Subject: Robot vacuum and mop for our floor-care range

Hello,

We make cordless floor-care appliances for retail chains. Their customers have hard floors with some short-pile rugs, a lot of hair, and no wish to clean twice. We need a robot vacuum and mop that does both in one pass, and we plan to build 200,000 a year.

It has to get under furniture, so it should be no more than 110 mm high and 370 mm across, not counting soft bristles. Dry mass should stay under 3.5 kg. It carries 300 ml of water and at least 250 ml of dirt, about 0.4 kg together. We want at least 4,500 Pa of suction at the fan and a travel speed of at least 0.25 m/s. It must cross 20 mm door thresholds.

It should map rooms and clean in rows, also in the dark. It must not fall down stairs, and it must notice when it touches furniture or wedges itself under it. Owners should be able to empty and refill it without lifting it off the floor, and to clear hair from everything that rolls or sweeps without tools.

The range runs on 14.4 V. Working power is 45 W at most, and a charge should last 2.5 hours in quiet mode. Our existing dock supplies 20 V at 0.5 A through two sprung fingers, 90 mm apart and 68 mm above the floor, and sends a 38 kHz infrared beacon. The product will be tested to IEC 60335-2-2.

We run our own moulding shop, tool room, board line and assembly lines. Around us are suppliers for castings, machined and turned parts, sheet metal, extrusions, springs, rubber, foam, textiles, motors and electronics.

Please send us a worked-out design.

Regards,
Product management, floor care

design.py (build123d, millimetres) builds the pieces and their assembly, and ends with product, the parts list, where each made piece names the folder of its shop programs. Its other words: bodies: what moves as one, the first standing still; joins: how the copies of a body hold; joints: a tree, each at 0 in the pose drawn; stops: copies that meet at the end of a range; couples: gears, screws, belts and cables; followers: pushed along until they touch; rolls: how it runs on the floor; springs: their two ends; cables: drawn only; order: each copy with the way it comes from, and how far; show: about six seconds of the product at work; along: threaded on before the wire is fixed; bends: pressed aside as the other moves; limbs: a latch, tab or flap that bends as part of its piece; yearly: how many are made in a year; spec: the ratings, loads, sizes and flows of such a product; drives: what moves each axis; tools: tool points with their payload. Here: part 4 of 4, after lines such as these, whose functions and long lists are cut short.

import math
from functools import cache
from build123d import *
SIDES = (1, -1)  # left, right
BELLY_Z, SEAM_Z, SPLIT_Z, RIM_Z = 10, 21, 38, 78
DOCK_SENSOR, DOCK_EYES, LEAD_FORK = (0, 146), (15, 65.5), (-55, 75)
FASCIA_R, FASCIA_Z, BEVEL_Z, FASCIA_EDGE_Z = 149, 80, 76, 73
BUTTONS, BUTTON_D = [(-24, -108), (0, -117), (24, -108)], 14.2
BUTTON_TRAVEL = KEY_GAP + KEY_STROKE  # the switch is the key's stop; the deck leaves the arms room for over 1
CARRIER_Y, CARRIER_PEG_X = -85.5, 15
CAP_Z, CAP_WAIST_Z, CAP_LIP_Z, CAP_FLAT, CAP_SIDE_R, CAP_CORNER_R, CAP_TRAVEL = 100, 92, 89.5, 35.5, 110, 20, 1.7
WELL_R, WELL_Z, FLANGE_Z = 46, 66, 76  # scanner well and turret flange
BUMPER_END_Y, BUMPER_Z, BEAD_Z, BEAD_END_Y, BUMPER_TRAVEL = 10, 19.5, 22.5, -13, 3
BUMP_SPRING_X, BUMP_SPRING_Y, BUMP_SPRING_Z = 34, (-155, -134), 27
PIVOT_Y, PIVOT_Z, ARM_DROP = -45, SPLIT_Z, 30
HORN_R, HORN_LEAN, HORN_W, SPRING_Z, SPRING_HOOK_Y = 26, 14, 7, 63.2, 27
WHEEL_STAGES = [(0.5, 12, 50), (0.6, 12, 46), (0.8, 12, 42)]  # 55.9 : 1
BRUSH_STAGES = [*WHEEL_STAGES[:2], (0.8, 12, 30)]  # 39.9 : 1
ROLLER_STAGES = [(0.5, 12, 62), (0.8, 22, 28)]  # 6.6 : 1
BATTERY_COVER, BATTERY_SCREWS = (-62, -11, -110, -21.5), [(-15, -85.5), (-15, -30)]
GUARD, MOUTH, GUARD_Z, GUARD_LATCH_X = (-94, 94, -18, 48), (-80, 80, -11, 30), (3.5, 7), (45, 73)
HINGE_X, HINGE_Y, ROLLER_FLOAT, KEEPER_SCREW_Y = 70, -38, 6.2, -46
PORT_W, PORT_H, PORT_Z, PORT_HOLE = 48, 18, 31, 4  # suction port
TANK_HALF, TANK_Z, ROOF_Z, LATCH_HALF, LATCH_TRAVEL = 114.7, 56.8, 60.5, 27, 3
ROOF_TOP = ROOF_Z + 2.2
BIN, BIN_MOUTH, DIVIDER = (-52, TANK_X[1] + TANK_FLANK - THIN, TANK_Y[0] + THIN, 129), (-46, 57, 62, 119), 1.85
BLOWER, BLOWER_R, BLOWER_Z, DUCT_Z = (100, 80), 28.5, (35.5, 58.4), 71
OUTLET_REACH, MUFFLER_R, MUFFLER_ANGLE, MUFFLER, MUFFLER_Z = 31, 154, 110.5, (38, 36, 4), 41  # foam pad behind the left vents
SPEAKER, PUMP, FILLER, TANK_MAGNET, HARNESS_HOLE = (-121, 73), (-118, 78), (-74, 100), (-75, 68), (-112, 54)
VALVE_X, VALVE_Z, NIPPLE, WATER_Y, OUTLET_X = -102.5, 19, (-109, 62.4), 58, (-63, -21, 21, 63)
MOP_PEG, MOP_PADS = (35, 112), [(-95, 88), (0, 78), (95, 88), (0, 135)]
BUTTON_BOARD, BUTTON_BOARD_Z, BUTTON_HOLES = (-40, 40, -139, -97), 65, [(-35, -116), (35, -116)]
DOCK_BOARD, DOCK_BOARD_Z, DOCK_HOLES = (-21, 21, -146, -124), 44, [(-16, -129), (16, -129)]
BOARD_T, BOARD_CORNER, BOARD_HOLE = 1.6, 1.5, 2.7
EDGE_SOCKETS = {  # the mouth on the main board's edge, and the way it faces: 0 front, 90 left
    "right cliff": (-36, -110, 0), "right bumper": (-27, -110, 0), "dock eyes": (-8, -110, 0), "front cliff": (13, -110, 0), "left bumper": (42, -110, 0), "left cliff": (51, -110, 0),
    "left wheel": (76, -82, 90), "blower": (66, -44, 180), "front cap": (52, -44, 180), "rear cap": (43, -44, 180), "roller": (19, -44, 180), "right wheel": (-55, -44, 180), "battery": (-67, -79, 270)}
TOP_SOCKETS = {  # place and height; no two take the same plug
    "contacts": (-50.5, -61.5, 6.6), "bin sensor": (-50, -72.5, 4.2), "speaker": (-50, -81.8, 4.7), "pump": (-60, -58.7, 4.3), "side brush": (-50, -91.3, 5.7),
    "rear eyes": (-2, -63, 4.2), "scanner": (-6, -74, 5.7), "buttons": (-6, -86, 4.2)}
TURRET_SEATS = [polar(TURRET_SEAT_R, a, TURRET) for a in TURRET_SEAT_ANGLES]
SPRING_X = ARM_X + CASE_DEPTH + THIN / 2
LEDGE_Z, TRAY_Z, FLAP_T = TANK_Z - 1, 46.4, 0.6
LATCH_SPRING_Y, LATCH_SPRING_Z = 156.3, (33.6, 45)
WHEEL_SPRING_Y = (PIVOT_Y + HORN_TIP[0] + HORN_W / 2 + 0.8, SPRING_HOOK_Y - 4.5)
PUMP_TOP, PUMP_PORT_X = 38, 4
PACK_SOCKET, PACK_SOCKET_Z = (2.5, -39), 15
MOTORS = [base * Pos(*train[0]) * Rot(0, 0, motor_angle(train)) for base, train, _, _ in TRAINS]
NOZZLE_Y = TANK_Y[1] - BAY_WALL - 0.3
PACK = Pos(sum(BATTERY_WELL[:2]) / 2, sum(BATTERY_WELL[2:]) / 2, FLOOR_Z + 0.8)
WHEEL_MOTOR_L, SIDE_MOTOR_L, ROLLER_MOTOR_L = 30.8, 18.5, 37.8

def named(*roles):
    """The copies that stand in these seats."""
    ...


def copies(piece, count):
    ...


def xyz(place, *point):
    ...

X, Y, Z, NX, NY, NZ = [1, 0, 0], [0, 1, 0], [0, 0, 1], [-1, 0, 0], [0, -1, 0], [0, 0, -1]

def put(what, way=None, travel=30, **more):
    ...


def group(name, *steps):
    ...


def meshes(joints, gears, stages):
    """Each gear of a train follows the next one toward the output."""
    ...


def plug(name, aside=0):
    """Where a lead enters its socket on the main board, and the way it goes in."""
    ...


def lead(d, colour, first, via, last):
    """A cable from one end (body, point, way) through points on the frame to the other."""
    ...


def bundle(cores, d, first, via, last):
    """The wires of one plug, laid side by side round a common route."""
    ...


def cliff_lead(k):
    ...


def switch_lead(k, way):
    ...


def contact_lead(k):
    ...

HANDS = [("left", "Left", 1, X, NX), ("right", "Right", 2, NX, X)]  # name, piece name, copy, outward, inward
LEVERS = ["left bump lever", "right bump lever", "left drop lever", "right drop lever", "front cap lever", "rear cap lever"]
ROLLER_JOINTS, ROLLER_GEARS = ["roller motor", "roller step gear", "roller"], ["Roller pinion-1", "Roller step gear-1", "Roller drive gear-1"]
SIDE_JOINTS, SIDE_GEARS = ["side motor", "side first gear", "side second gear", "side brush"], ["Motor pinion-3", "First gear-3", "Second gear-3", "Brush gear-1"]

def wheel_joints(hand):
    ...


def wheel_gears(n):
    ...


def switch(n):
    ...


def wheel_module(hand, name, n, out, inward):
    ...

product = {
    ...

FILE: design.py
    "stops": [
        *[s for hand, name, _, _, _ in HANDS for s in [{"joint": f"{hand} arm", "at": 0, "between": [f"{name} arm case-1", f"{name} wheel cover-1"]}, {"joint": f"{hand} arm", "at": ARM_DROP, "between": [f"{name} arm lid-1", f"{name} wheel cover-1"]}]],
        {"joint": "roller frame", "at": 0, "between": ["Roller frame-1", "Chassis-1"]}, {"joint": "roller frame", "at": ROLLER_FLOAT, "between": ["Roller frame-1", "Top shell-1"]},
        *[{"joint": "bumper", "at": at, "between": ["Bumper strip-1", "Chassis-1"]} for at in (0, BUMPER_TRAVEL)],
        {"joint": "turret", "at": 0, "between": ["Turret frame-1", "Fascia-1"]}, {"joint": "turret", "at": CAP_TRAVEL, "between": ["Turret frame-1", "Top shell-1"]},
        {"joint": "latch", "at": 0, "between": ["Latch-1", "Tank top-1"]}, {"joint": "latch", "at": LATCH_TRAVEL, "between": ["Latch-1", "Latch cover-1"]}, {"joint": "tank", "at": 0, "between": ["Tank-1", "Chassis-1"]},
    ],
    "couples": [*[c for hand, _, n, _, _ in HANDS for c in meshes(wheel_joints(hand), wheel_gears(n), WHEEL_STAGES)[::-1]], *meshes(SIDE_JOINTS, SIDE_GEARS, BRUSH_STAGES)[::-1], *meshes(ROLLER_JOINTS, ROLLER_GEARS, ROLLER_STAGES)[::-1]],
    "followers": [{"joint": name, "between": [f"Switch lever-{k}", by], "toward": -1} for k, (name, by) in enumerate(zip(LEVERS, ["Bumper-1", "Bumper-1", "Left arm case-1", "Right arm case-1", "Turret frame-1", "Turret frame-1"]), 1)],
    "bends": [["Bellows-1", "Roller frame-1"]],
    "limbs": [
        *[{"name": name, "of": "Buttons-1", "box": [[x - 8, y - 8, BUTTON_BOARD_Z], [x + 8, CARRIER_Y - 3, FASCIA_Z + 1]], "at": [x, CARRIER_Y - 3, FASCIA_Z - 3], "axis": X, "range": [0, round(math.degrees(BUTTON_TRAVEL / (CARRIER_Y - 3 - y)), 1)]}
          for name, (x, y) in zip(("spot button", "power button", "dock button"), BUTTONS)],
        {"name": "inlet flap", "of": "Inlet flap-1", "box": [[-26, -1, -1], [26, 21, 2]], "at": [0, BIN[2] + 0.2 + FLAP_T, PORT_Z + 10], "axis": X, "range": [0, 60]},
    ],
    "springs": [
        *[{"copy": f"Wheel spring-{n}", "from": [f"{hand} arm", [s * SPRING_X, WHEEL_SPRING_Y[0], SPRING_Z]], "to": ["frame", [s * SPRING_X, WHEEL_SPRING_Y[1], SPRING_Z]]} for (hand, _, n, _, _), s in zip(HANDS, SIDES)],
        *[{"copy": f"Bumper spring-{n}", "from": ["bumper", [s * BUMP_SPRING_X, BUMP_SPRING_Y[0], BUMP_SPRING_Z]], "to": ["frame", [s * BUMP_SPRING_X, BUMP_SPRING_Y[1], BUMP_SPRING_Z]]} for n, s in enumerate(SIDES, 1)],
        *[{"copy": f"Turret spring-{n}", "from": ["frame", [*p, WELL_Z]], "to": ["turret", [*p, FLANGE_Z]]} for n, p in enumerate(TURRET_SEATS, 1)],
        {"copy": "Latch spring-1", "from": ["tank", [0, LATCH_SPRING_Y, LATCH_SPRING_Z[0]]], "to": ["latch", [0, LATCH_SPRING_Y, LATCH_SPRING_Z[1]]]},
    ],
    "rolls": {"along": NY, "wheels": [["left wheel", "Tyre-1"], ["right wheel", "Tyre-2"], ["caster roller", "Caster roller-1"]]},
    "drives": [
        *[{"joint": f"{hand} wheel", "by": [f"Wheel motor-{n}", f"Wheel motor shaft-{n}"], "rated": 0.16, "peak": 0.5, "speed": 510} for hand, _, n, _, _ in HANDS],
        {"joint": "side brush", "by": ["Side motor-1", "Side motor shaft-1"], "rated": 0.035, "peak": 0.1, "speed": 1000},
        {"joint": "roller", "by": ["Roller motor-1", "Roller motor shaft-1"], "rated": 0.054, "peak": 0.12, "speed": 7500},
        {"joint": "scanner", "by": ["Scanner base-1", "Scanner head-1"], "rated": 0.003, "peak": 0.01, "speed": 1980},
        {"joint": "fan", "by": ["Blower housing-1", "Blower impeller-1"], "rated": 0.01, "peak": 0.02, "speed": 132000},
    ],
    "tools": [{"on": "Tank-1", "at": [0, 100, 35], "payload_kg": 0.4}],  # 300 ml of water and a full bin
    # Rails: pack 14.4 V, fused at 5 A, through the main switch; dock 20 V 0.5 A through the contacts to the charger and the 5 V 2 A step-down; 3.3 V 0.8 A regulator
    # Pack rail: a DRV8870 bridge each for the wheel, roller and side motors (limited to 0.66 A, 1.8 A and 0.275 A, which sets their peak torque), the fan's own driver (2.1 A)
    # A shunt in the pack rail tells the controller the total current, and the controller slows the fan to keep within 45 W
    # 5 V: scanner, pump (MOSFET) and speaker (amplifier); 3.3 V: encoders, cliff, dock and bin sensors, buttons, and the two each of drop, bumper and cap switches, each to an input
    # There is no stop button: a dropped wheel or a cliff puts the bridges to sleep, and the power button or the watchdog opens the main switch
    # Leads are drawn without their plugs, and without the shrink sleeve that relieves each soldered end
    "cables": [
        # The pack draws its lead out of the well with it, and is unplugged there
        *bundle(3, 1.4, ("frame", xyz(PACK, PACK_SOCKET[0], PACK_SOCKET[1] - 1, PACK_SOCKET_Z), Z), [(-36.5, -104, 40), (-39, -115, 42), (-49, -121, 30), (-60, -116, 43), (-76, -97, 52), (-77, -83, 58)], plug("battery")),
        *bundle(6, 0.9, ("left arm", xyz(MOTORS[0], 0, 9, -WHEEL_MOTOR_L - 5), NX), [(75, -61, 37), (80, -74, 42), (88, -83, 51)], plug("left wheel", -2)),
        *bundle(6, 0.9, ("right arm", xyz(MOTORS[1], 0, 9, -WHEEL_MOTOR_L - 5), X), [(-73, -45, 37), (-69, -33, 45), (-60, -30, 57.5)], plug("right wheel", -2)),
        *bundle(2, 0.8, switch_lead(2, Y), [(107, -19, 63), (93, -32, 64), (87, -68, 61)], plug("left wheel", 6)),
        *bundle(2, 0.8, switch_lead(3, Y), [(-107, -19, 63), (-80, -24, 62), (-64, -34, 61)], plug("right wheel", 6)),
        lead(1.3, "red", ("roller frame", xyz(MOTORS[3], 0, 10.85, -ROLLER_MOTOR_L - 3), NX), [(28, -26, 50), (21, -36, 55)], plug("roller", -1)),
        lead(1.3, "black", ("roller frame", xyz(MOTORS[3], 0, -10.85, -ROLLER_MOTOR_L - 3), NX), [(26, -14, 44), (18, -35, 53)], plug("roller", 1)),
        lead(1.1, "red", ("frame", xyz(MOTORS[2], 0, 9.2, -SIDE_MOTOR_L - 3), Z), [(-98, -80, 66.5), (-76, -88, 65.5), (-57, -90, 68)], plug("side brush", 0.75)),
        lead(1.1, "black", ("frame", xyz(MOTORS[2], 0, -9.2, -SIDE_MOTOR_L - 3), Z), [(-83, -84, 67), (-57, -93, 68)], plug("side brush", -0.75)),
        *bundle(4, 1.1, ("frame", (BLOWER[0] - 14, BLOWER[1] - 28.5, 46.5), NY), [(76, 28, 56), (67, -15, 66)], plug("blower")),
        *bundle(3, 0.8, cliff_lead(0), [(-122, -78, 43), (-88, -113, 52), (-45, -120, 58)], plug("right cliff")),
        *bundle(3, 0.8, cliff_lead(1), [(20, -141, 38), (27, -129, 49), (16, -120, 57)], plug("front cliff")),
        *bundle(3, 0.8, cliff_lead(2), [(122, -78, 43), (100, -95, 49), (86, -116, 53), (60, -120, 58)], plug("left cliff")),
        *bundle(2, 0.8, switch_lead(0, Y), [(59, -125.5, 34), (46, -120, 52)], plug("left bumper")),
        *bundle(2, 0.8, switch_lead(1, Y), [(-54, -124, 34), (-31, -119, 53)], plug("right bumper")),
        *bundle(4, 0.8, ("frame", (EDGE_SOCKETS["dock eyes"][0], DOCK_BOARD[3], DOCK_BOARD_Z + BOARD_T + 2.2), Y), [(-8, -117, 53.3)], plug("dock eyes")),

        # The top's leads lie in loops, so that it stands tilted up on its rear edge while they are plugged
        *bundle(4, 0.8, ("frame", (TOP_SOCKETS["scanner"][0], -42, 60), NY), [(-2, -53, 60.5), (10, -60, 66), (40, -61, 68), (76, -61, 68), (84, -66, 68), (76, -71, 68), (56, -71, 68), (22, -72, 67.5), (3, -73, 68)], plug("scanner")),
        *bundle(2, 0.8, switch_lead(4, NZ), [(5, -50, 59.5), (16, -56, 63), (34, -55, 65), (78, -53, 67), (90, -38, 68), (80, -24, 68.5), (60, -26, 68), (53, -35, 61)], plug("front cap")),
        *bundle(2, 0.8, switch_lead(5, NZ), [(-6, 36, 57), (-32, 37, 57), (-38, 41.5, 57), (-32, 45, 57), (12, 43, 57), (42, 32, 59), (54, 6, 67), (52, -20, 68), (44, -35, 61)], plug("rear cap")),
        *bundle(7, 0.7, ("frame", (TOP_SOCKETS["buttons"][0], BUTTON_BOARD[3], BUTTON_BOARD_Z + BOARD_T + 2.2), Y), [(2, -91.5, 68), (24, -91, 67), (76, -92, 67), (85, -85, 67), (76, -79, 67), (56, -80, 67), (22, -82, 67), (4, -84, 67.5)], plug("buttons")),
        lead(1.3, "red", contact_lead(0), [(28, 123, 68), (-38, 121, 68), (-51, 100, 68), (LEAD_FORK[0] + 0.7, LEAD_FORK[1], 68), (-63, 5, 67), (-59, -45, 68), (-53, -54, 68.5)], plug("contacts", 2)),
        lead(1.3, "black", contact_lead(1), [(-43, 122, 67.6), (-53, 100, 68), (LEAD_FORK[0] - 0.7, LEAD_FORK[1], 68), (-65, 5, 67), (-62, -46, 68), (-55, -59, 68.5)], plug("contacts", -2)),
        *bundle(4, 0.8, ("frame", (-8, DOCK_SENSOR[1] - 3.5, ROOF_TOP + 2.3), NY), [(-11, 132, 65.8), (-17, 124.5, 68.6), (-28, 120.5, 70.6), (-43, 119, 70.4), (-47, 100, 69), (-49, 62, 68), (-59, 5, 68), (-52, -42, 68), (-16, -59, 68)], plug("rear eyes")),
        *bundle(3, 0.8, ("frame", (TANK_MAGNET[0], TANK_MAGNET[1] - 4.5, ROOF_TOP + 1.3), NY), [(-73, 10, 67), (-72, -36, 67), (-70, -58, 67), (-57, -71, 67)], plug("bin sensor")),
        *bundle(2, 0.8, ("frame", (SPEAKER[0] + 8, SPEAKER[1] - 4, ROOF_TOP + 3.6), NY), [(-100, 48, 66.5), (-77, 14, 67), (-77, -8, 67), (-76, -63, 67), (-57, -80, 67)], plug("speaker")),
        *bundle(2, 0.8, ("frame", (PUMP[0], PUMP[1] - 8, 26), NY), [(-118, 57, 38), (-113, 53, 60), (-100, 43, 66), (-85, 32, 62), (-69, 12, 62), (-68, -20, 67), (-65, -52, 66.5)], plug("pump")),
        # Water hoses, 2 x 4: from the tank's nozzle to the pump, and on to the manifold
        lead(4, "white", ("frame", (VALVE_X, NOZZLE_Y - 7, VALVE_Z), NY), [(-103, 89, 33), (-112, 84, 54)], ("frame", (PUMP[0] - PUMP_PORT_X, PUMP[1], PUMP_TOP + 4), NZ)),
        lead(4, "white", ("frame", (PUMP[0] + PUMP_PORT_X, PUMP[1], PUMP_TOP + 4), Z), [(-111, 67, 54), (-109, 56, 41)], ("frame", (*NIPPLE, 20), NZ)),
    ],
    "order": [
        put("Chassis-1"), put("Manifold-1", NZ), put(copies("Cliff sensor", 3), NZ), put(named("cliff sensors"), Z), put("Battery pad-1", NZ, 60), put("Water nozzle-1", path=[[0, -9, 0], [0, 0, 60]]), put("Pump-1", Z, 60), put(named("pump"), Z), put(switch(1), Z), put(switch(2), Z),
        group("caster", put("Caster body-1"), put("Caster stem-1", NZ, 50), group("caster roller", put("Caster axle-1"), put("Caster roller-1", X, 50)), put("@caster roller", NZ)), put("@caster", NZ, 50), put("Caster clip-1", NX, 10),
        group("roller drive", put("Roller gear case-1"), put(["Drive bearing inner-1", "Drive bearing outer-1"], NX), put(["Roller motor-1", "Roller motor shaft-1"], NX, 50), put(named("roller motor"), X), put(named("roller pins"), X),
              *[put(g, X) for g in ROLLER_GEARS], put("Roller gear lid-1", X), put(named("roller lid"), X)),
        group("roller module", put("Roller frame-1"), put("@roller drive", X, 60), put(named("roller case"), X)),
        put("@roller module", Z, 80), put(copies("Hinge keeper", 2), Z, 60), put(named("keepers"), Z), put("Bellows-1", Y), put("Port seal-1", Y),
        *[s for hand in HANDS for s in wheel_module(*hand)], put(named("covers"), Z),
        group("side drive", put("Side drive case-1"), put(["Side motor-1", "Side motor shaft-1"], Z), put(named("side motor"), NZ), put(named("side pins"), NZ), *[put(g, NZ) for g in SIDE_GEARS],
              put("Side drive lid-1", NZ), put(named("side lid"), NZ)),
        put("@side drive", Z, 60), put(named("side drive"), Z),
        put("Exhaust foam-1", X), put("Blower mount-1", Z, 40), put(["Blower housing-1", "Blower impeller-1"], Z, 60), put("Counterweight-1", Z, 40), put(named("counterweight"), Z, 50),
        group("roof", put("Bay roof-1"), put("Duct lid-1", Z), put(["Filter seal-1", "Blower seal-1"], NZ), put(["Speaker-1", "Bin sensor-1", "Dock sensor-1"], Z)), put("@roof", Z), put(named("roof"), Z),
        put(["Main board-1", "Dock board-1"], Z), put(named("main board", "dock board"), Z),
        group("latch", put("Latch cover-1"), put("Latch-1", NY), put("Latch spring-1", NY)),
        group("bin lid", put("Bin lid-1"), put("Mesh-1", Z), put("Filter-1", Z)),
        group("tank", put("Tank-1"), put("Tank valve-1", NY), put("Inlet flap-1", path=[[0, 5, 0], [0, 0, 50]]), put("@latch", Y), put("Tank top-1", Z), put(["Tank magnet-1", "Fill plug-1", "Lid gasket-1"], Z), put("@bin lid", Z)),
        put("@tank", Y, 120),
        group("fascia", put("Fascia-1"), put("Light guide-1", NZ), put("Turret frame-1", NZ), put("Turret cap-1", Z)),
        group("top", put("Top shell-1"), put([*copies("Charging contact", 2), "Rear window-1"], Y), put("Button board-1", NZ), put(["Scanner base-1", "Scanner head-1"], NZ, 50), put(named("contacts", "button board", "scanner"), NZ),
              put(switch(5), Z), put(switch(6), Z), put(copies("Turret spring", len(TURRET_SEATS)), Z), put("Buttons-1", Z), put("@fascia", Z, 40), put(named("fascia"), NZ)),
        put("@top", Z, 80), put(named("towers"), NZ, 60),
        put(copies("Bumper spring", 2), NY), group("bumper", put("Bumper-1"), put("Window-1", Y)), put("@bumper", NY, 180), put("Bumper strip-1", NZ), put(named("strip"), NZ),
        put("Battery-1", NZ, 50), put("Battery cover-1", turn={"at": [BATTERY_COVER[0], 0, BELLY_Z], "axis": Y, "angle": 15}, path=[[2, 0, -0.5], [0, 0, -30]]), put(named("battery"), NZ),
        group("brush", put(["Brush hub-1", *copies("Tuft", 3)]), put("Side brush-1", in_place="poured")), put("@brush", NZ),
        group("roller", put("Roller core-1"), put("Roller blades-1", in_place="poured"), put("Bristle strip-1", NY), put("Bristle strip-2", Y), put("Roller plug-1", NX), put("Roller pin-1", NX),
              group("roller cap", put("Roller cap-1"), put(["Cap bearing inner-1", "Cap bearing outer-1"], X)), put("@roller cap", NX)),
        put("@roller", path=[[-4.3, 0, 0], [0, 0, -50]]), group("guard", put("Roller guard-1"), put("Scraper lip-1", NZ)), put("@guard", NZ),
        group("mop", put("Mop plate-1"), put(copies("Hook tape", len(MOP_PADS)), NZ), put("Mop cloth-1", NZ), put("Mop hem-1", NZ)), put("@mop", NZ),
    ],
    "show": [
        {"move": {"roll": 250, "side brush": 1080, "roller": 2160, "scanner": 1440, "fan": 3600}, "seconds": 2.5, "steady": True},
        {"move": {"bumper": BUMPER_TRAVEL, "side brush": 1200, "roller": 2400, "scanner": 1620, "fan": 4000}, "seconds": 0.3, "steady": True},
        {"move": {"roll": 60, "bumper": 0, "caster": 180, "roller frame": 4, "side brush": 1920, "roller": 3840, "scanner": 2520, "fan": 6400}, "seconds": 1.7, "steady": True},
        {"move": {"latch": LATCH_TRAVEL, "roller frame": 0}, "seconds": 0.4},
        {"move": {"tank": 100}, "seconds": 1.1},
    ],
    "spec": {"size": [None, None, CAP_Z], "grams": 3000, "volts": 14.4, "watts": 45, "run_hours": 2.5,
             "flows": [{"of": "air", "in": [0, MOUTH[3] - 2, GUARD_Z[1] + 2], "out": [0, 90, PORT_Z], "open": {"inlet flap": 60}},  # from the floor to the bin
                       {"of": "air", "in": [5, 90, DUCT_Z - 4], "out": [BLOWER[0] + OUTLET_REACH + 3, BLOWER[1] - 19, sum(BLOWER_Z) / 2]},  # from the filter through the blower
                       {"of": "water", "in": [*NIPPLE, 18], "out": [OUTLET_X[-1], WATER_Y, 5.5], "bore": 1.2}]},  # from the pump's hose to the cloth
}
